**Hand-over after the visit: M.2 to U.2 drive adapter**

The customer refits storage servers. Its drive bays accept only U.2 drives, but it has a large stock of M.2 NVMe cards. It wants an adapter with the outline of a 2.5 inch, 15 mm drive that carries one card and plugs in like any other drive. Expect 20,000 a year.

**What it must fit**
- Bay to SFF-8201: at most 100.45 mm long, 69.85 ±0.25 mm wide, 14.5 to 15 mm high.
- Tray screws, M3, at 14 and 90.6 mm from the front. In the sides they sit 3 mm up and enter 3 mm. Underneath they are 61.72 mm apart and enter 2.5 mm.
- U.2 connector to SFF-8639, placed to SFF-8223. Mating takes up to 59 N.
- Card: M.2 2280, key M, 22 x 80 x 0.8 mm, chips on one side only. The controller is usually 1.0 mm high and the flash 1.2 mm.

**What it must do**
- Run the card at full PCIe 3.0 speed on four lanes.
- The bay supplies 12 V. The card needs 3.3 V within 5%, at up to 3 A.
- Go into a live bay without drawing more than 1.5 A.
- Cool a card that gives off a steady 8 W. The server blows air along the drive at about 2 m/s and up to 35 °C. Flash must stay below 70 °C and the controller below 85 °C.
- Let a technician change the card at the bench with nothing but cross-head screwdrivers.

**Mass and cost**
- At most 120 g without the card, because the racks are close to their weight limit.
- Factory cost below €15, with all the small parts and without the card. The customer compares us with simple brackets, so this matters.

# The design

**Heat decides the form**

The card gives off 8 W and the voltage conversion adds a little under 1 W, so I design for 9 W. The cheapest form is an open frame with the card bare in the air. Both faces of the card measure 2 x 22 x 80 = 3,520 mm². At 2 m/s I can count on about 20 W/m²K, so 8 W would lift the card 8 / (20 x 0.00352) = 114 K above the air. That fails by a wide margin.

The heat has to spread over the whole drive outline. I choose a metal case in two halves, with the card pressed between them through soft pads.

**Fitting the stack into 15 mm**

The card is 80 mm long and the bay 69.85 mm wide, so the card lies lengthwise. The standard fixes the plug's tongue at 3.5 mm above the underside. The plug is soldered beneath a carrier board, whose underside sits at 5 mm.

From there the heights follow:
- board top at 6 mm
- card from 8.5 to 9.3 mm, on a 2.5 mm standoff
- flash top at 10.5 mm
- lid underside at 11.3 mm and plate top at 12.5 mm
- fin tips at 14.8 mm

The head of the card screw reaches 10.9 mm and clears the lid by 0.4 mm. The card lies 12.4 mm off the centreline, which leaves 34 mm of board on one side for the power converter.

**Straight lanes, switched power**

Card and bay both speak PCIe, so the four lanes run straight from plug to socket on a four-layer FR4 board, with no bridge chip to pay for. A linear regulator would burn (12 − 3.3) x 3 = 26 W at peak, so a step-down converter makes the 3.3 V. A hot-swap switch ahead of it limits the current on plugging in.

**Pads that leave the card flat**

If the lid alone pressed on the chips, it would bend the card, which is held only at its ends. A third pad therefore presses up from the board. All three are filled silicone of 40 kPa and 6 W/mK:

| Pad | Gap, mm | Free thickness, mm | Squeeze |
|---|---|---|---|
| Controller | 1.0 | 1.25 | 20% |
| Flash | 0.8 | 1.0 | 20% |
| Lower | 2.5 | 3.0 | 17% |

The lower pad, 60 x 12 mm, pushes up with 0.04 x 0.167 x 720 = 4.8 N. The upper two push down with 0.04 x 0.2 x (576 + 81) = 5.3 N. The forces nearly cancel.

The lower pad also opens a second way out for the heat. Without it I estimate the flash at 70 to 75 °C, which is too hot. A land in the base backs the board under this pad, and another backs it under the converter.

**A lid with fins across the air**

Fins along the airflow are the obvious choice and would need no grooves. But the heat enters the lid in a strip 12 mm wide, off centre, and must spread sideways. Fins across the lid help it that way: except where they are cut for the air, they add about 0.9 mm of metal to a 1.2 mm plate, averaged over their pitch. I accept the extra milling. Nine lengthwise grooves, 2 mm wide, cut the 34 fins into ten rows and let the air through.

The lid is sawn from extruded 6063, which conducts about twice as well as a die-casting alloy. One set-up mills the outline and grooves and countersinks the screw holes. Then it is anodised black.

**A base that needs no slides**

Milling the tray from solid would turn most of the block into chips, 20,000 times a year. A tray folded from 1 mm sheet holds only two turns of an M3 thread. Die casting gives thin walls and solid bosses together, and the volume carries the tool.

Zinc casts well, but the base has about 19 cm³ of metal and would weigh about 125 g in zinc, more than the whole allowance. In aluminium A380 it weighs about 51 g.

The cost aim rules out slides in the die. The plug opening therefore runs through the floor as well as the front wall, and the lid's notches open upwards. Walls are 1 to 1.3 mm thick. The floor is 3 mm, with air channels 1.8 mm deep. Threads are cut after casting, from four sides.

The standard makes each side hole run into a bottom hole. One boss, 3 mm in radius about the bottom hole, holds both threads.

**Closing it one way only**

The upper pads cling to the lid, so a lid turned end for end would put them beside the chips. Two side tabs, 26.2 mm forward of the middle, drop into notches in the rim and prevent this. A recess 1 mm high below each tab takes a fingernail.

Snap hooks would save the screws, but the flash pad is squeezed by only 0.2 mm, which the play of hooks could use up. Four countersunk M2.5 screws pull the lid down onto corner posts, and the posts set the gaps of the upper pads. Tolerances of casting, board and card also eat into the 0.2 mm, and are still to be summed.

**Taking the push of the plug**

The 59 N passes from the plug through the board and its four M2 screws into the base. If the solder carried nothing, the plug's two 1.4 mm pegs would see 59 / (2 x 1.54) = 19 MPa in shear. Even a single M2 screw would see only 59 / 2.1 = 28 MPa. Filled LCP shears at roughly 50 MPa and a steel screw at about 250 MPa, so both hold.

**Bought parts**

The plug, the key M socket, the M2 standoff and all screws are catalogue parts.

**Order of assembly**

1. Solder the plug under the board and the socket and standoff on top, then stick on the label.
2. Tilt the board, lower it into the base and slide it forward, so that the plug passes under the front wall.
3. Drive the four board screws.
4. Lay the lower pad, insert the card at a slant, press it down and screw it to the standoff.
5. Stick the upper pads to the lid, close it and drive its four screws.

**Check against the brief**

- Size: met, at 100.1 x 69.85 x 14.8 mm.
- Tray screws: met. The side thread is whole up to the crossing. The bottom thread keeps about three fifths of its round where the side hole enters. Screws in both holes of one corner would collide, so the tray must use one set.
- Plug and card interfaces: met as drawn, with the tongue 3.5 mm up and 4.8 mm off the centreline, a key M socket and the standoff at 80 mm.
- Mating force: pegs and screws hold by calculation; the solder joints are to be tested.
- PCIe speed and the 3.3 V supply: to be tested once the circuit is designed; the model has none of it yet.
- Current on plugging in: to be tested; estimated at about 0.6 A, but a card at 3 A alone takes 3.3 x 3 / 12 = 0.83 A before losses. The switch must be set far enough above that to cover the losses, and below 1.5 A.
- Temperatures: to be tested. I estimate at most 69 °C for the flash and 78 °C for the controller, so the flash has only 1 K in hand.
- Card change: met, with five cross-head screws once the case is out of its tray.
- Mass: met, at about 105 g. The small parts of the circuit are not drawn and add a few grams, which the 15 g in hand cover.
- Cost: not costed; quotes must show the €15 before the die is ordered. The die without slides, the single extruded section and the direct lanes serve it.

**Weak spots**

- Carrying off 9 W at a 15 K air rise takes about 0.5 l/s, or 250 mm² of free section at 2 m/s. The lid's grooves give only 36 mm² and most channels underneath are blocked, so the bay must leave about (250 − 36) / 70 = 3 mm above the fins. The customer is still to be asked for it; with less, the temperatures above don't hold.
- Of the 13 channels underneath, nine end at the plug opening and the feet round the tray holes shut the outer two.
- Flash 1.5 mm high pushes the card down about 0.2 mm and is better served by a thinner pad. Cards with chips underneath need a lower pad of half the thickness.
- The anodised lid rests on painted posts, so it has no bare earth contact. This stays open: one post top and the lid above it must be masked before finishing.

design.py (build123d, millimetres) builds the pieces and their assembly, and ends with product, the parts list, where each made piece names the folder of its shop programs. Its other words: bodies: what moves as one, the first standing still; joins: how the copies of a body hold; joints: a tree, each at 0 in the pose drawn; after: joints that move first; holds_by: the pair that keeps a setting, or hand, or load; flexible: thin and springy; order: each copy with the way it comes from, and how far; show: about six seconds of the product at work; comes_out: pulls right out; prop: only held or worked on; yearly: how many are made in a year; spec: the ratings, loads, sizes and flows of such a product; turn: leaves its place by turning; tools: tool points with their payload.

FILE: design.py
"""M.2 to U.2 drive adapter: a 2.5 inch, 15 mm case that carries one M.2 2280 card."""

from functools import cache
from math import copysign, radians, tan

from build123d import *


# Drive outline and mounting holes to SFF-8201; x runs back from the tip of the plug
length, width, height = 100.4, 69.85, 15
length_margin, height_margin = 0.3, 0.2  # the standard's length and height are upper limits
mount_d, mount_pitch, mount_xs = 3, 0.5, (14, 90.6)
side_hole_z, side_hole_depth = 3, 3.5  # screws enter 3
bottom_span = 61.72  # bottom holes
mount_mouth_d = 3.5

# Base
front_x, rear_x = 0.7, length - length_margin
case_l, case_x = rear_x - front_x, (rear_x + front_x) / 2
rim_z, parting_z = 12.5, 9.6
floor_z = 3
rim_wall = 1  # the least that the die fills
corner_r, edge_r, inner_r = 1.8, 0.3, 0.8
draft_rim, draft_out, draft_in, draft_pad = 1.5, 2.5, 3, 0.5
post_r, mouth_chamfer = 2.3, 0.15
post_thread, post_drill = 5, 6.5  # depths
boss_r, boss_fillet, boss_thread, boss_drill = 2.2, 0.5, 4, 4.6  # board bosses
side_pad_w = 8
# The standard makes each side hole run into a bottom hole. One boss holds both: the side thread is whole as far as the crossing,
# and the bottom thread is 5 long, and keeps three fifths of its round where the side hole enters
mount_boss_r = 3
barrel_r, barrel_l = 2.4, 2.5  # roofs the side thread by 0.9, inside the board's relief
notch_x, notch_w, notch_z = 24.2, 11.4, 10.3
ledge_l, ledge_w = 14, 0.9
channel_count, channel_pitch, channel_w, channel_h, channel_draft = 13, 5.15, 3.6, 1.8, 12
blind_channel_x = 3.5  # the far channel begins behind the front wall
foot_r = 3.2  # round feet about the bottom holes
opening_w, opening_z = 45, 5.8
opening_l = 14

lid_l, lid_w, lid_t, lid_r = 96.6, 67, 1.2, 1.5
lid_z = rim_z - lid_t
lid_hole_span = (92, 62.4)
lid_screw_d, lid_screw_pitch, lid_screw_l, lid_head_d = 2.5, 0.45, 5, 4
lid_hole_d, lid_head_h = 2.7, (lid_head_d - lid_screw_d) / 2
fin_count, fin_pitch, first_fin_x = 34, 2.4, 8.7
fin_h, fin_root, fin_tip = height - height_margin - rim_z, 1.1, 0.8
fin_l, stub_h = 66.6, 0.3
groove_count, groove_pitch, groove_w = 9, 6.95, 2
tab_w, tab_out, tab_r, tab_angle = 10.2, 1.3, 0.8, 60

# Board
board_z, board_t = 5, 1
board_top = board_z + board_t
board_front, board_rear, board_w, board_r = 3, 98.3, 66, 0.8
post_relief = 3
board_screws = [(7, -22),
                (9.4, 29.4), (94.3, -26.4),
                (94.3, 26.4)]
screw_d, screw_pitch, screw_hole_d, head_d, head_h = 2, 0.4, 2.2, 4, 1.6
screw_l = 4
relief_x, relief_w, relief_y = 14.4, 4.8, 28.3
rear_relief_y = 28.8  # a long tray screw passes the board at the rear holes too
slot_w = 4.6
slots = [(33, -20.8, 14), (61, -20.8, 13), (80.5, -20.8, 8), (33.3, 19, 13.6)]  # x, y, length
label_at, label_size, label_t, label_r = (32.7, 12.6), (26, 6), 0.1, 0.5

# U.2 plug to SFF-8639, placed to SFF-8223
plug_y, plug_z = 4.8, 3.5
tongue_l, tongue_w, tongue_t = 4.9, 33.4, 1.2
key_y, key_w, key_h = -5.08, 5, 0.8
plug_w, plug_bottom, plug_top, plug_back = 44.4, -2.6, 2, 7
guide_in, guide_wall, guide_lip = 18.5, 1.9, 0.5
plug_peg_x, plug_peg_span, plug_peg_d, plug_peg_hole_d = 9, 42.2, 1.4, 1.5
anchor_x, anchor_y = 7.8, 19  # solder anchors
strip_w, strip_t = 0.5, 0.2
upper_tail_x, lower_tail_x, tail_l = 7.8, 10.7, 1.2  # solder tails
upper_names = [f"E{n}" for n in range(7, 17)] + [f"S{n}" for n in range(8, 29)] + [f"E{n}" for n in range(17, 26)]
upper_pins = {name: -15.48 + 0.8 * i for i, name in enumerate(upper_names)}
key_pins = {f"E{i + 1}": key_y - 2 + 0.8 * i for i in range(6)}
lower_pins = {f"S{i + 1}": -15.875 + 1.27 * i for i in range(7)} | {f"P{i + 1}": -1.905 + 1.27 * i for i in range(15)}
plug_grounds = "S1 S4 S7 S8 S11 S14 S16 S19 S22 S25 S28 E9 E12 E15 E19 E22 P5 P6 P12".split()
long_pins = plug_grounds + "P3 P4 P7 P10 P13".split()  # detect and pre-charge contacts make before the supply
long_tip, short_tip = 0.4, 0.9

# Card and key M socket to PCI Express M.2, type 2280
card_l, card_w, card_t = 80, 22, 0.8
card_end_x, card_y = 95.2, -12.4
card_x = card_end_x - card_l
edge_w, edge_l, end_notch_d = 19.85, 4, 3.5
key_m_y, key_b_y, key_slot_w, key_slot_l = 6.125, -5.625, 1.2, 3.5
card_in = 1.75
socket_x = card_x + card_in
socket_back, socket_mouth, socket_w, socket_h = -5, 2.2, 21.9, 4.2
socket_pegs = [(-10, 1.1), (10, 1.6)]  # y, hole
odd_tail_x, even_tail_x, hold_down_x, hold_down_y = -5.275, 2.275, -4.5, 10.35
socket_pins = {n: -9.25 + 0.25 * (n - 1) for n in range(1, 76) if not 59 <= n <= 66}
contact_press = 0.15
standoff_d, standoff_h, spigot_d, spigot_hole_d = 4.35, 2.5, 2.8, 3
card_z = board_top + standoff_h
chip_h, flash_size, flash_pitch, first_flash_x = 1.2, (12, 18), 12.3, 33
controller_x, controller_y, controller_h = 20, -0.5, 1
card_holes = [(-8.7, 2), (7.6, 1), (9.5, 1)]  # y, diameter
card_chips = [(controller_x, controller_y, 9, 9, controller_h), (first_flash_x, 0, *flash_size, chip_h),  # x, y, length, width, height
              *[(first_flash_x + i * flash_pitch, 0, *flash_size, chip_h - label_t) for i in (1, 2, 3)],
              (12, -8, 2.8, 2.8, 1), (8.9, -9, 2, 2, 0.7), (9.9, 1.7, 2, 2, 0.7), (11.2, 4.7, 2, 2.5, 1), (12.3, 1.3, 1.6, 2, 0.6),
              (5.7, 6.4, 1.6, 3.2, 0.7), (5.8, 9.5, 1.6, 1.3, 0.7), (9.9, 7.5, 1.3, 2, 1), (11.9, -4.5, 1.3, 2, 1), (18.7, -8.2, 1.2, 1.6, 0.6),
              *[(x, 6.9, 0.8, 1.6, 0.8) for x in (23.4, 24.6, 25.8)], (26.2, -7.9, 0.8, 1.6, 0.8), *[(x, -9.7, 1, 0.5, 0.5) for x in (31.3, 53.2, 65.7, 68.4, 72.6)]]

# Three thermal pads, laid when the card is fitted: on the controller, on all four flash chips, and under the card
# Each is drawn at its free thickness and gives 17 to 20%. The lower one presses up as hard as the other two press down,
# so the card stays flat; with the highest flash that M.2 allows, 1.5, it sinks 0.2. Chips underneath take a lower pad of half the thickness
pad_w, pad_r = 12, 1
controller_pad_l, controller_pad_t = 12, 1.25
flash_pad_l, flash_pad_t, flash_pad_x = 49, 1, card_x + first_flash_x + 1.5 * flash_pitch
lower_pad_l, lower_pad_t, lower_pad_x = 60, 3, 60.5

# Lands in the base back the board, and lead heat from the lower pad and the converter into the ribs: x, y, length, width
lands = [(lower_pad_x, card_y, lower_pad_l, pad_w), (33, 30, 11, 16)]
land_r = 1.5


def lean(rise, angle):
    return rise * tan(radians(angle))


FOOT = (Align.CENTER, Align.CENTER, Align.MIN)
HEAD = (Align.CENTER, Align.CENTER, Align.MAX)
lid_holes = [(sx * lid_hole_span[0] / 2, sy * lid_hole_span[1] / 2) for sx, sy in ((-1, -1), (1, -1), (1, 1), (-1, 1))]
posts = [(case_x + x, y) for x, y in lid_holes]
bottom_holes = [(x, side * bottom_span / 2) for side in (-1, 1) for x in mount_xs[::side]]
side_pad_y = width / 2 - lean(parting_z - side_hole_z, draft_pad)
notches = [(notch_x, side * width / 2) for side in (-1, 1)]
groove_ys = [(i - (groove_count - 1) / 2) * groove_pitch for i in range(groove_count)]


def corner_block(x, y, r, reach=12):
    """A square with round corners that runs from round (x, y) out into the nearest corner of the case."""
    shift = reach / 2 - r
    with Locations((x + (shift if x > case_x else -shift), y + (shift if y > 0 else -shift))):
        RectangleRounded(reach, reach, r)


def make_room():
    """The inside of the base, round its posts, ledges, bosses and lands."""
    inset = rim_wall + lean(rim_z - parting_z, draft_rim)
    with BuildPart() as room:
        with BuildSketch(Plane((case_x, 0, rim_z), z_dir=(0, 0, -1), x_dir=(1, 0, 0))):
            RectangleRounded(case_l - 2 * inset, width - 2 * inset, lid_r)
        extrude(amount=rim_z - floor_z, taper=draft_in)
        floor = Plane.XY.offset(floor_z)
        with BuildSketch(floor):
            spread = lean(lid_z - floor_z, draft_in)
            for x, y in posts:
                corner_block(x, y, post_r + spread)
            with Locations(*notches):
                RectangleRounded(ledge_l + 2 * spread, 2 * (inset + ledge_w + spread), 1.2)
        extrude(amount=lid_z - floor_z, taper=draft_in, mode=Mode.SUBTRACT)
        with BuildSketch(floor):
            root_r = boss_r + lean(board_z - floor_z, draft_in)
            SlotCenterPoint((0, board_screws[0][1]), board_screws[0], 2 * root_r)
            for x, y in board_screws[1:]:
                corner_block(x, y, root_r)
            for x, y, land_l, land_w in lands:
                with Locations((x, y)):
                    RectangleRounded(land_l, land_w, land_r)
        extrude(amount=board_z - floor_z, taper=draft_in, mode=Mode.SUBTRACT)
        fillet([edge for edge in room.edges().filter_by_position(Axis.Z, board_z - 0.01, board_z + 0.01) if not edge.is_interior], boss_fillet)
        fillet(room.faces().sort_by(Axis.Z)[0].edges(), inner_r)
        with BuildPart(mode=Mode.SUBTRACT) as mount_bosses:
            with BuildSketch(floor):
                for x, y in bottom_holes:
                    SlotCenterPoint((x, copysign(width / 2, y)), (x, y), 2 * mount_boss_r)
            extrude(amount=board_z - floor_z, taper=draft_in)
            fillet(mount_bosses.edges().group_by(Axis.Z)[-1], edge_r)
        with Locations(*[Plane((x, copysign(width / 2, y), side_hole_z), z_dir=(0, y, 0)) for x, y in bottom_holes]):
            Cylinder(barrel_r, barrel_l, align=HEAD, mode=Mode.SUBTRACT)
    return room.part


def make_opening():
    """The plug's way through the floor and the front wall."""
    with BuildPart() as opening:
        with BuildSketch():
            with Locations((0, plug_y)):
                RectangleRounded(2 * opening_l, opening_w + 2 * lean(opening_z, draft_in), 1.2)
        extrude(amount=opening_z, taper=draft_in)
    return opening.part


def make_channels():
    """The air channels between the ribs under the floor."""
    with BuildPart() as channels:
        for i in range(channel_count):
            start = blind_channel_x if i == channel_count - 1 else -channel_w
            with BuildSketch():
                with Locations((start, (i - (channel_count - 1) / 2) * channel_pitch)):
                    RectangleRounded(length + 2 * channel_w, channel_w, 1.2, align=(Align.MIN, Align.CENTER))
        extrude(amount=channel_h, taper=channel_draft)
        fillet(channels.edges().group_by(Axis.Z)[-1], 0.5)
        with Locations(*bottom_holes):
            Cone(foot_r, foot_r + lean(channel_h, channel_draft), channel_h, align=FOOT, mode=Mode.SUBTRACT)
    return channels.part


def make_casting():
    """The base as it leaves the die."""
    with BuildPart() as casting:
        for way, amount, angle in ((1, rim_z - parting_z, draft_rim), (-1, parting_z, draft_out)):
            with BuildSketch(Plane((case_x, 0, parting_z), z_dir=(0, 0, way), x_dir=(1, 0, 0))):
                RectangleRounded(case_l, width, corner_r)
            extrude(amount=amount, taper=angle)
        levels = casting.edges().group_by(Axis.Z)
        fillet(levels[0] + levels[-1], edge_r)
        # Flat pads round the side holes bear on the host's tray
        for x in mount_xs:
            with BuildSketch(Plane.XZ):
                with Locations((x, parting_z / 2)):
                    Trapezoid(side_pad_w, parting_z, 90 - draft_in, rotation=180)
            extrude(amount=width / 2, both=True)
        for side in (-1, 1):
            split(bisect_by=Plane((0, side * width / 2, parting_z), z_dir=(0, -side, lean(1, draft_pad))))
        add(make_room(), mode=Mode.SUBTRACT)
        # Notches for the lid's tabs, each with a recess under the tab for a fingernail
        for reach, z in ((rim_wall + ledge_w + 1, lid_z), (rim_wall, notch_z)):
            with BuildSketch(Plane((0, 0, rim_z), z_dir=(0, 0, -1), x_dir=(1, 0, 0))):
                with Locations(*notches):
                    RectangleRounded(notch_w, 2 * reach, edge_r)
            extrude(amount=rim_z - z, taper=draft_in, mode=Mode.SUBTRACT)
        add(make_channels(), mode=Mode.SUBTRACT)
        add(make_opening(), mode=Mode.SUBTRACT)
    return casting.part


def tapped_hole(d, pitch, thread_depth, drill_depth):
    Cone(d / 2, d / 2 + mouth_chamfer, mouth_chamfer, align=HEAD, mode=Mode.SUBTRACT)
    Cylinder(d / 2, thread_depth, align=HEAD, mode=Mode.SUBTRACT)
    Cylinder((d - pitch) / 2, drill_depth, align=HEAD, mode=Mode.SUBTRACT)


def make_base():
    with BuildPart() as base:
        add(make_casting())
        with Locations(*[(x, y, lid_z) for x, y in posts]):
            tapped_hole(lid_screw_d, lid_screw_pitch, post_thread, post_drill)
        with Locations(*[(x, y, board_z) for x, y in board_screws]):
            tapped_hole(screw_d, screw_pitch, boss_thread, boss_drill)
        mouths = [Plane((x, side * side_pad_y, side_hole_z), z_dir=(0, side, 0)) for side in (-1, 1) for x in mount_xs]
        with Locations(*mouths):
            CounterSinkHole(mount_d / 2, mount_mouth_d / 2, side_hole_depth, 90)
        with Locations(*[Plane((x, y, 0), z_dir=(0, 0, -1)) for x, y in bottom_holes]):
            CounterSinkHole(mount_d / 2, mount_mouth_d / 2, board_z, 90)
    return base.part


def lid_section(plate_l=lid_l):
    """The extruded section: a plate with tapered, round-tipped fins."""
    with BuildSketch() as fin:
        Polygon((-fin_root / 2, 0), (fin_root / 2, 0), (fin_tip / 2, fin_h), (-fin_tip / 2, fin_h), align=None)
        fillet(fin.vertices().group_by(Axis.Y)[-1], fin_tip / 2)
    with BuildSketch() as section:
        Rectangle(plate_l, lid_t, align=(Align.CENTER, Align.MIN))
        with Locations(*[(first_fin_x - case_x + i * fin_pitch, lid_t) for i in range(fin_count)]):
            add(fin.sketch)
    return section.sketch


def lid_outline():
    with BuildSketch() as outline:
        RectangleRounded(lid_l, lid_w, lid_r)
        for side in (-1, 1):
            with Locations((notch_x - case_x, side * (lid_w + tab_out) / 2)):
                Trapezoid(tab_w, tab_out, tab_angle, rotation=90 - 90 * side)
        fillet([v for v in outline.vertices() if abs(v.X + case_x - notch_x) < tab_w], tab_r)
    return outline.sketch


def make_lid():
    with BuildPart() as lid:
        with BuildSketch(Plane.XZ):
            add(lid_section())
        extrude(amount=width, both=True)
        with BuildSketch():
            add(lid_outline())
        extrude(amount=lid_t + fin_h, mode=Mode.INTERSECT)
        # Grooves let the air run lengthwise; the fins end just short of the edges
        with BuildSketch(Plane.XY.offset(lid_t + stub_h)):
            Rectangle(lid_l, width)
            Rectangle(lid_l, fin_l, mode=Mode.SUBTRACT)
            with Locations(*[(0, y) for y in groove_ys]):
                Rectangle(lid_l, groove_w)
        extrude(amount=fin_h, mode=Mode.SUBTRACT)
        with Locations(*[(x, y, lid_t) for x, y in lid_holes]):
            CounterSinkHole(lid_hole_d / 2, lid_head_d / 2, lid_t, 90)
    return lid.part


def board_outline():
    with BuildSketch() as outline:
        with Locations((board_front, 0)):
            Rectangle(board_rear - board_front, board_w, align=(Align.MIN, Align.CENTER))
        with BuildSketch(mode=Mode.SUBTRACT):
            for x, y in posts:
                corner_block(x, y, post_relief)
            with Locations((0, plug_y - (opening_w + 1) / 2)):
                RectangleRounded(2 * (tongue_l + 0.4), board_w, board_r, align=(Align.CENTER, Align.MIN))
            for side in (-1, 1):
                with Locations((notch_x - 2, side * board_w / 2)):
                    RectangleRounded(ledge_l + 5.6, 2 * ledge_w, board_r)
                SlotCenterPoint((relief_x, side * board_w / 2), (relief_x, side * (relief_y + relief_w / 2)), relief_w)
                with Locations((board_rear, side * board_w / 2)):
                    RectangleRounded(2 * (board_rear - mount_xs[1]) + relief_w, board_w - 2 * rear_relief_y, board_r)
        for x, y, slot_l in slots:
            with Locations((x, y)):
                RectangleRounded(slot_l, slot_w, 0.5, mode=Mode.SUBTRACT)
    return outline.sketch


def board_holes():
    """x, y and diameter of the holes for screws, pegs and the standoff."""
    return ([(x, y, screw_hole_d) for x, y in board_screws] + [(card_end_x, card_y, spigot_hole_d)]
            + [(plug_peg_x, plug_y + side * plug_peg_span / 2, plug_peg_hole_d) for side in (-1, 1)]
            + [(socket_x, card_y + y, d) for y, d in socket_pegs])


def make_board():
    with BuildPart() as board:
        with BuildSketch():
            add(board_outline())
            for x, y, d in board_holes():
                with Locations((x, y)):
                    Circle(d / 2, mode=Mode.SUBTRACT)
        extrude(amount=board_t)
    return board.part


def make_label():
    with BuildPart() as label:
        with BuildSketch():
            RectangleRounded(*label_size, label_r)
        extrude(amount=label_t)
    return label.part


def thermal_pad(pad_l, pad_t):
    with BuildPart() as pad:
        with BuildSketch():
            RectangleRounded(pad_l, pad_w, pad_r)
        extrude(amount=pad_t)
    return pad.part


def make_controller_pad():
    return thermal_pad(controller_pad_l, controller_pad_t)


def make_flash_pad():
    return thermal_pad(flash_pad_l, flash_pad_t)


def make_lower_pad():
    return thermal_pad(lower_pad_l, lower_pad_t)


def blade(points, y, w):
    """A contact: its side view, w wide about y."""
    with BuildPart(mode=Mode.PRIVATE) as contact:
        with BuildSketch(Plane.XZ.offset(-y)):
            Polygon(*points, align=None)
        extrude(amount=w / 2, both=True)
    return contact.part


@cache
def make_plug_contacts():
    """68 strips that lie in the tongue and rise to the board; grounds and pre-charge contacts stand foremost."""
    seat, face = board_z - plug_z, tongue_t / 2 + 0.03
    rows = ((upper_pins, face - strip_t, upper_tail_x), (key_pins, -face - key_h, lower_tail_x), (lower_pins, -face, lower_tail_x))
    strips = []
    for pins, z, tail_x in rows:
        heel, toe = tail_x - tail_l / 2, tail_x + tail_l / 2
        for name, y in pins.items():
            tip = long_tip if name in long_pins else short_tip
            strips.append(blade([(tip, z), (heel + strip_t, z), (heel + strip_t, seat - strip_t), (toe, seat - strip_t), (toe, seat),
                                 (heel, seat), (heel, z + strip_t), (tip, z + strip_t)], y, strip_w))
    anchor = [(anchor_x - 1.1, seat), (anchor_x - 1.1, seat - 1.5), (anchor_x + 1.1, seat - 1.5), (anchor_x + 1.1, seat)]
    return Part() + strips + [blade(anchor, side * anchor_y, 0.4) for side in (-1, 1)]


def make_plug():
    """Housing; the origin is the middle of the tongue's tip."""
    seat, ahead = board_z - plug_z, (Align.MIN, Align.CENTER, Align.CENTER)
    with BuildPart() as plug:
        Box(tongue_l, tongue_w, tongue_t, align=ahead)
        chamfer(plug.edges().group_by(Axis.X)[0], 0.25)
        with Locations((0, key_y, -(key_h + 0.3) / 2 - tongue_t / 2 + 0.3)):
            Box(tongue_l, key_w, key_h + 0.3, align=ahead)
        # A channel at each end takes the receptacle's guide post
        out, wall = plug_w / 2, plug_w / 2 - guide_wall
        with BuildSketch(Plane.YZ):
            Polygon((guide_in, plug_bottom), (out, plug_bottom), (out, seat), (out - 0.9, seat), (out - 0.9, plug_top), (guide_in, plug_top),
                    (guide_in, 0.4), (guide_in + guide_lip, 0.4), (guide_in + guide_lip, plug_top - guide_lip), (wall, plug_top - guide_lip),
                    (wall, plug_bottom + 0.7), (guide_in, plug_bottom + 0.7), align=None)
            mirror(about=Plane.YZ)
        extrude(amount=tongue_l)
        with BuildSketch(Plane.XY.offset(plug_bottom)):
            with Locations((tongue_l, 0)):
                Rectangle(plug_peg_x + 1.2 - tongue_l, plug_w, align=(Align.MIN, Align.CENTER))
            with Locations((plug_back, 0)):
                Rectangle(plug_peg_x, 2 * guide_in, align=(Align.MIN, Align.CENTER), mode=Mode.SUBTRACT)
        extrude(amount=seat - plug_bottom)
        with Locations((plug_peg_x, -plug_peg_span / 2, seat), (plug_peg_x, plug_peg_span / 2, seat)):
            Cylinder(plug_peg_d / 2, board_t + 0.3, align=FOOT)
        chamfer(plug.edges().group_by(Axis.Z)[-1], 0.3)
        add(make_plug_contacts(), mode=Mode.SUBTRACT)
    return plug.part


@cache
def make_socket_contacts():
    """67 springs: the odd ones press on the card's top, the even ones on its underside."""
    low, high, back = standoff_h, standoff_h + card_t, socket_back - 0.05
    odd = [(odd_tail_x - 0.6, 0), (back + 0.5, 0), (back + 0.5, high + 0.3), (-1, high + 0.3), (-0.6, high - contact_press), (-0.2, high + 0.3),
           (-0.2, high + 0.6), (back + 0.3, high + 0.6), (back, high + 0.3), (back, 0.25), (odd_tail_x - 0.6, 0.25)]
    heel, toe = even_tail_x - 0.6, even_tail_x + 0.6
    even = [(toe, 0), (toe, 0.25), (heel + 0.25, 0.25), (heel + 0.25, 0.5), (0.2, 0.5), (0.2, low - 0.8), (1.5, low - 0.3), (1.2, low + contact_press),
            (0.9, low - 0.2), (-0.1, low - 0.6), (-0.1, 0.25), (heel, 0.25), (heel, 0)]
    hold_down = [(hold_down_x - 1.1, 0), (hold_down_x + 1.1, 0), (hold_down_x + 1.1, 2), (back, 2), (back, 0.4), (hold_down_x - 1.1, 0.4)]
    springs = [blade(odd if n % 2 else even, y, strip_t) for n, y in socket_pins.items()]
    return Part() + springs + [blade(hold_down, side * hold_down_y, 0.3) for side in (-1, 1)]

def make_socket():
    """Housing; the origin lies on the board between the two pegs."""
    low, high = standoff_h, standoff_h + card_t
    with BuildPart() as socket:
        with BuildSketch(Plane.XZ):
            Polygon((socket_back, 0), (socket_mouth, 0), (socket_mouth, high - 0.4), (socket_mouth - 0.4, high), (-0.7, high), (-0.7, socket_h),
                    (socket_back, socket_h), align=None)
        extrude(amount=socket_w / 2, both=True)
        with Locations((-0.7, 0, high)):
            Box(0.7, edge_w + 0.2, socket_h - high, align=(Align.MIN, Align.CENTER, Align.MIN))
        # The slot's floor drops at the back, so that the card goes in at a slant
        with BuildSketch(Plane.XZ):
            Polygon((-card_in - 0.4, low - 0.8), (0.8, low - 0.05), (socket_mouth, low - 0.05), (socket_mouth, high + 0.05), (-card_in - 0.05, high + 0.05), align=None)
        extrude(amount=edge_w / 2 + 0.1, both=True, mode=Mode.SUBTRACT)
        with Locations((-card_in - 0.4, key_m_y, 0)):
            Box(key_slot_l, key_slot_w - 0.1, high + 0.05, align=(Align.MIN, Align.CENTER, Align.MIN))
        for y, d in socket_pegs:
            with Locations((0, y, 0)):
                Cylinder(d / 2 - 0.05, board_t - 0.2, align=HEAD)
        with Locations(*[(-2.9, y, high) for n, y in socket_pins.items() if n % 2]):
            Box(2.9, strip_t, socket_h, align=(Align.MIN, Align.CENTER, Align.MIN), mode=Mode.SUBTRACT)
        add(make_socket_contacts(), mode=Mode.SUBTRACT)
    return socket.part


def make_standoff():
    with BuildPart() as standoff:
        Cylinder(standoff_d / 2, standoff_h, align=FOOT)
        Cylinder(spigot_d / 2, board_t + 0.4, align=HEAD)
        Hole(screw_d / 2)
    return standoff.part


def make_card():
    """The SSD's own board; the origin lies under the middle of its contact edge."""
    with BuildPart() as card:
        with BuildSketch():
            with Locations((edge_l, 0)):
                Rectangle(card_l - edge_l, card_w, align=(Align.MIN, Align.CENTER))
            Rectangle(edge_l, edge_w, align=(Align.MIN, Align.CENTER))
            with Locations((0, key_m_y), (0, key_b_y)):
                SlotOverall(2 * key_slot_l, key_slot_w, mode=Mode.SUBTRACT)
            with Locations((card_l, 0)):
                Circle(end_notch_d / 2, mode=Mode.SUBTRACT)
            for y, d in card_holes:
                with Locations((card_l - 2.2, y)):
                    Circle(d / 2, mode=Mode.SUBTRACT)
        extrude(amount=card_t)
    return card.part


def make_card_chips():
    """Controller, four flash packages and the larger power parts"""
    with BuildPart() as chips:
        for x, y, l, w, h in card_chips:
            with Locations((x, y, card_t)):
                Box(l, w, h, align=FOOT)
    return chips.part


def make_card_label():
    with BuildPart() as label:
        with BuildSketch(Plane.XY.offset(card_t + chip_h - label_t)):
            with Locations((first_flash_x + 2 * flash_pitch, 0)):
                RectangleRounded(3 * flash_pitch - 1, flash_size[1] - 0.4, 1)
        extrude(amount=label_t)
    return label.part


def cross_recess(top, span, depth):
    with BuildPart(mode=Mode.PRIVATE) as recess:
        for plane in (Plane.XZ, Plane.YZ):
            with BuildSketch(plane):
                Polygon((-span / 2, top), (-0.3, top - depth), (0.3, top - depth), (span / 2, top), align=None)
            extrude(amount=0.25, both=True)
    return recess.part


def make_pan_screw():
    with BuildPart() as screw:
        Cylinder(head_d / 2, head_h, align=FOOT)
        fillet(screw.edges().sort_by(Axis.Z)[-1], 0.8)
        Cylinder(screw_d / 2, screw_l, align=HEAD)
        chamfer(screw.edges().sort_by(Axis.Z)[0], 0.24)
        add(cross_recess(head_h, 2.3, 1.1), mode=Mode.SUBTRACT)
    return screw.part


def make_lid_screw():
    with BuildPart() as screw:
        Cone(lid_screw_d / 2, lid_head_d / 2, lid_head_h, align=HEAD)
        Cylinder(lid_screw_d / 2, lid_screw_l, align=HEAD)
        chamfer(screw.edges().sort_by(Axis.Z)[0], 0.25)
        add(cross_recess(0, 2.5, 1.2), mode=Mode.SUBTRACT)
    return screw.part


if __name__ == "__main__":
    pan_screw, lid_screw = make_pan_screw(), make_lid_screw()
    plug_place, socket_place = Location((0, plug_y, plug_z)), Location((socket_x, card_y, board_top))
    card_place = Location((card_x, card_y, card_z))
    assembly = Compound(children=[
        Location((0, 0, 0)) * make_base(),  # Base-1
        Location((0, 0, board_z)) * make_board(),  # Board-1
        plug_place * make_plug(),  # Plug-1
        plug_place * make_plug_contacts(),  # Plug contacts-1
        socket_place * make_socket(),  # Socket-1
        socket_place * make_socket_contacts(),  # Socket contacts-1
        Location((card_end_x, card_y, board_top)) * make_standoff(),  # Standoff-1
        Location((*label_at, board_top)) * make_label(),  # Label-1
        *[Location((x, y, board_top)) * pan_screw for x, y in board_screws],  # Board screw
        Location((lower_pad_x, card_y, board_top)) * make_lower_pad(),  # Lower thermal pad-1
        card_place * make_card(),  # SSD-1
        card_place * make_card_chips(),  # SSD chips-1
        card_place * make_card_label(),  # SSD label-1
        Location((card_end_x, card_y, card_z + card_t)) * pan_screw,  # Card screw-1
        Location((card_x + controller_x, card_y + controller_y, lid_z - controller_pad_t)) * make_controller_pad(),  # Controller thermal pad-1
        Location((flash_pad_x, card_y, lid_z - flash_pad_t)) * make_flash_pad(),  # Flash thermal pad-1
        Location((case_x, 0, lid_z)) * make_lid(),  # Lid-1
        *[Location((x, y, rim_z)) * lid_screw for x, y in posts],  # Lid screw
    ])


def unscrewed(degrees):
    return {f"screw {n}": degrees for n in (1, 2, 3, 4)}


UP = [0, 0, 1]
lid_lift, screw_free, card_tilt = 38, 3600, 20
screw_out = screw_free + 360 * lid_lift / lid_screw_pitch
plug_name, socket_name, ssd_name = "U.2 plug SFF-8639, 68 contacts, right angle, surface mount", "M.2 socket key M, 67 contacts, 4.2 high", "M.2 2280 NVMe SSD 8 W"
lid_screws, pads = [f"Lid screw-{n}" for n in (1, 2, 3, 4)], ["Controller thermal pad-1", "Flash thermal pad-1"]
ssd, card_pivot = ["SSD-1", "SSD chips-1", "SSD label-1"], [socket_x, card_y, card_z + card_t]
opened = {**unscrewed(screw_out), "lid": lid_lift}
card_screw_out = 360 * 30 / screw_pitch
product = {
    "name": "M.2 to U.2 drive adapter",
    "yearly": 20000,
    "pieces": {
        "Base": {"folder": "base", "material": "aluminium A380", "finish": "#38383a paint"},
        "Lid": {"folder": "lid", "material": "aluminium 6063-T6", "finish": "black anodised"},
        "Board": {"folder": "board", "material": "FR4", "finish": "#0b7a45 plastic"},
        "Controller thermal pad": {"folder": "controller_pad", "material": "silicone", "finish": "grey rubber"},
        "Flash thermal pad": {"folder": "flash_pad", "material": "silicone", "finish": "grey rubber"},
        "Lower thermal pad": {"folder": "lower_pad", "material": "silicone", "finish": "grey rubber"},
        "Label": {"folder": "label", "material": "PET", "finish": "white plastic"},
        "Plug": {"bought": plug_name, "material": "LCP", "finish": "#4a505c plastic", "grams": 1.5},
        "Plug contacts": {"bought": plug_name, "material": "brass C260", "finish": "gold", "grams": 0.7},
        "Socket": {"bought": socket_name, "material": "LCP", "finish": "#2c2d30 plastic", "grams": 0.7},
        "Socket contacts": {"bought": socket_name, "material": "phosphor bronze", "finish": "gold", "grams": 0.3, "flexible": True},
        "Standoff": {"bought": "surface-mount standoff M2 x 2.5, tinned steel", "material": "steel", "finish": "nickel", "grams": 0.3,
                     "threads": [{"male": False, "d": screw_d, "pitch": screw_pitch, "from": [0, 0, standoff_h], "to": [0, 0, -board_t]}]},
        "Board screw": {"bought": f"ISO7045 M2x{screw_l}", "finish": "nickel"},
        "Card screw": {"bought": f"ISO7045 M2x{screw_l}", "finish": "nickel"},
        "Lid screw": {"bought": "countersunk screw M2.5 x 5, small head, cross recess", "material": "steel", "finish": "blackened steel", "grams": 0.2,
                      "threads": [{"male": True, "d": lid_screw_d, "pitch": lid_screw_pitch, "from": [0, 0, -lid_head_h], "to": [0, 0, -lid_screw_l]}]},
        # The SSD is the user's, one unit, taken at the most heat that the adapter is meant for
        "SSD": {"bought": ssd_name, "material": "FR4", "finish": "#12548c plastic", "grams": 3, "prop": True},
        "SSD chips": {"bought": ssd_name, "material": "epoxy", "finish": "#3c3c3e plastic", "grams": 4, "prop": True},
        "SSD label": {"bought": ssd_name, "material": "PET", "finish": "white plastic", "grams": 0.1, "prop": True},
    },
    "bodies": {"case": ["Base-1"], "lid": ["Lid-1", *pads], **{f"screw {n}": [copy] for n, copy in enumerate(lid_screws, 1)},
               "card": ssd, "card screw": ["Card screw-1"]},
    "joins": [["Plug contacts-1", "Board-1", "solder"], ["Socket contacts-1", "Board-1", "solder"], ["Standoff-1", "Board-1", "solder"],
              ["Label-1", "Board-1", "glue"],
              ["Lower thermal pad-1", "Board-1", "glue"], *[[pad, "Lid-1", "glue"] for pad in pads]],  # the pads cling by their own tack, and peel off
    "joints": [
        *[{"name": f"screw {n}", "type": "screw", "on": "case", "moves": f"screw {n}", "at": [x, y, lid_z], "axis": UP, "pitch": lid_screw_pitch,
           "range": [0, screw_out], "comes_out": True} for n, (x, y) in enumerate(posts, 1)],
        {"name": "lid", "type": "slide", "on": "case", "moves": "lid", "at": [case_x, 0, lid_z], "axis": UP, "range": [0, lid_lift], "comes_out": True, "holds_by": "hand",
         "after": unscrewed(screw_out)},
        {"name": "card screw", "type": "screw", "on": "case", "moves": "card screw", "at": [card_end_x, card_y, card_z], "axis": UP, "pitch": screw_pitch,
         "range": [0, card_screw_out], "comes_out": True, "after": opened},
        # The card has no pin: it rocks in the socket, whose contacts spring it up, and then pulls out at that slant
        {"name": "card", "type": "hinge", "on": "case", "moves": "card", "at": card_pivot, "axis": [0, -1, 0], "range": [0, card_tilt],
         "holds_by": "hand", "after": {**opened, "card screw": card_screw_out}},
    ],
    "order": [
        {"group": "carrier", "steps": [
            {"put": ["Board-1"]},
            {"put": ["Plug-1", "Plug contacts-1"], "from": [0, 0, -1], "travel": 10},
            {"put": ["Socket-1", "Socket contacts-1"], "from": UP, "travel": 10},
            {"put": ["Standoff-1", "Label-1"], "from": UP, "travel": 10}]},
        {"put": ["Base-1"]},
        {"put": ["@carrier"], "turn": {"at": [2.4, 0, board_z], "axis": [0, -1, 0], "angle": 8}, "path": [[2.6, 0, 0.35], [0, 0, 20]]},
        {"put": [f"Board screw-{n}" for n in (1, 2, 3, 4)], "from": UP, "travel": 15},
        {"put": ["Lower thermal pad-1"], "from": UP, "travel": 10},
        {"put": ssd, "turn": {"at": card_pivot, "axis": [0, -1, 0], "angle": card_tilt}, "path": [[9.4, 0, 3.4], [0, 0, 10]]},
        {"put": ["Card screw-1"], "from": UP, "travel": 10},
        {"group": "cover", "steps": [{"put": ["Lid-1"]}, {"put": pads, "from": [0, 0, -1], "travel": 5}]},
        {"put": ["@cover"], "from": UP, "travel": 20},
        {"put": lid_screws, "from": UP, "travel": 10},
    ],
    "show": [{"move": unscrewed(screw_free), "seconds": 0.5}, {"move": opened, "seconds": 1}, {"move": opened, "seconds": 1},
             {"move": {"card screw": card_screw_out}, "seconds": 0.6}, {"move": {"card": card_tilt}, "seconds": 0.6},
             {"move": {"card": 0}, "seconds": 0.6}, {"move": {"card screw": 0}, "seconds": 0.6},
             {"move": {**unscrewed(screw_free), "lid": 0}, "seconds": 1}, {"move": unscrewed(0), "seconds": 0.5}],
    "spec": {
        "size": [length, width, height], "grams": 104.5, "volts": 12, "watts": 9,
        "mates": [["Base-1", "drive 2.5"], ["SSD-1", "M.2 card"]],
        "swap": {"pull": [1, 0, 0], "grip": "Base-1", "tools": True},  # four M3 screws hold it in the host's tray
        "air": {"in": [1, 0, 0], "watts": 9, "rise": 15, "m_s": 2, "inlet": 35},  # class A2: the flash reaches 69 of its 70 C at most, the controller 78 of its 85
        "loads": [{"on": "Plug-1", "newtons": 59, "way": [1, 0, 0], "at": [0, plug_y, plug_z]}],
    },
}
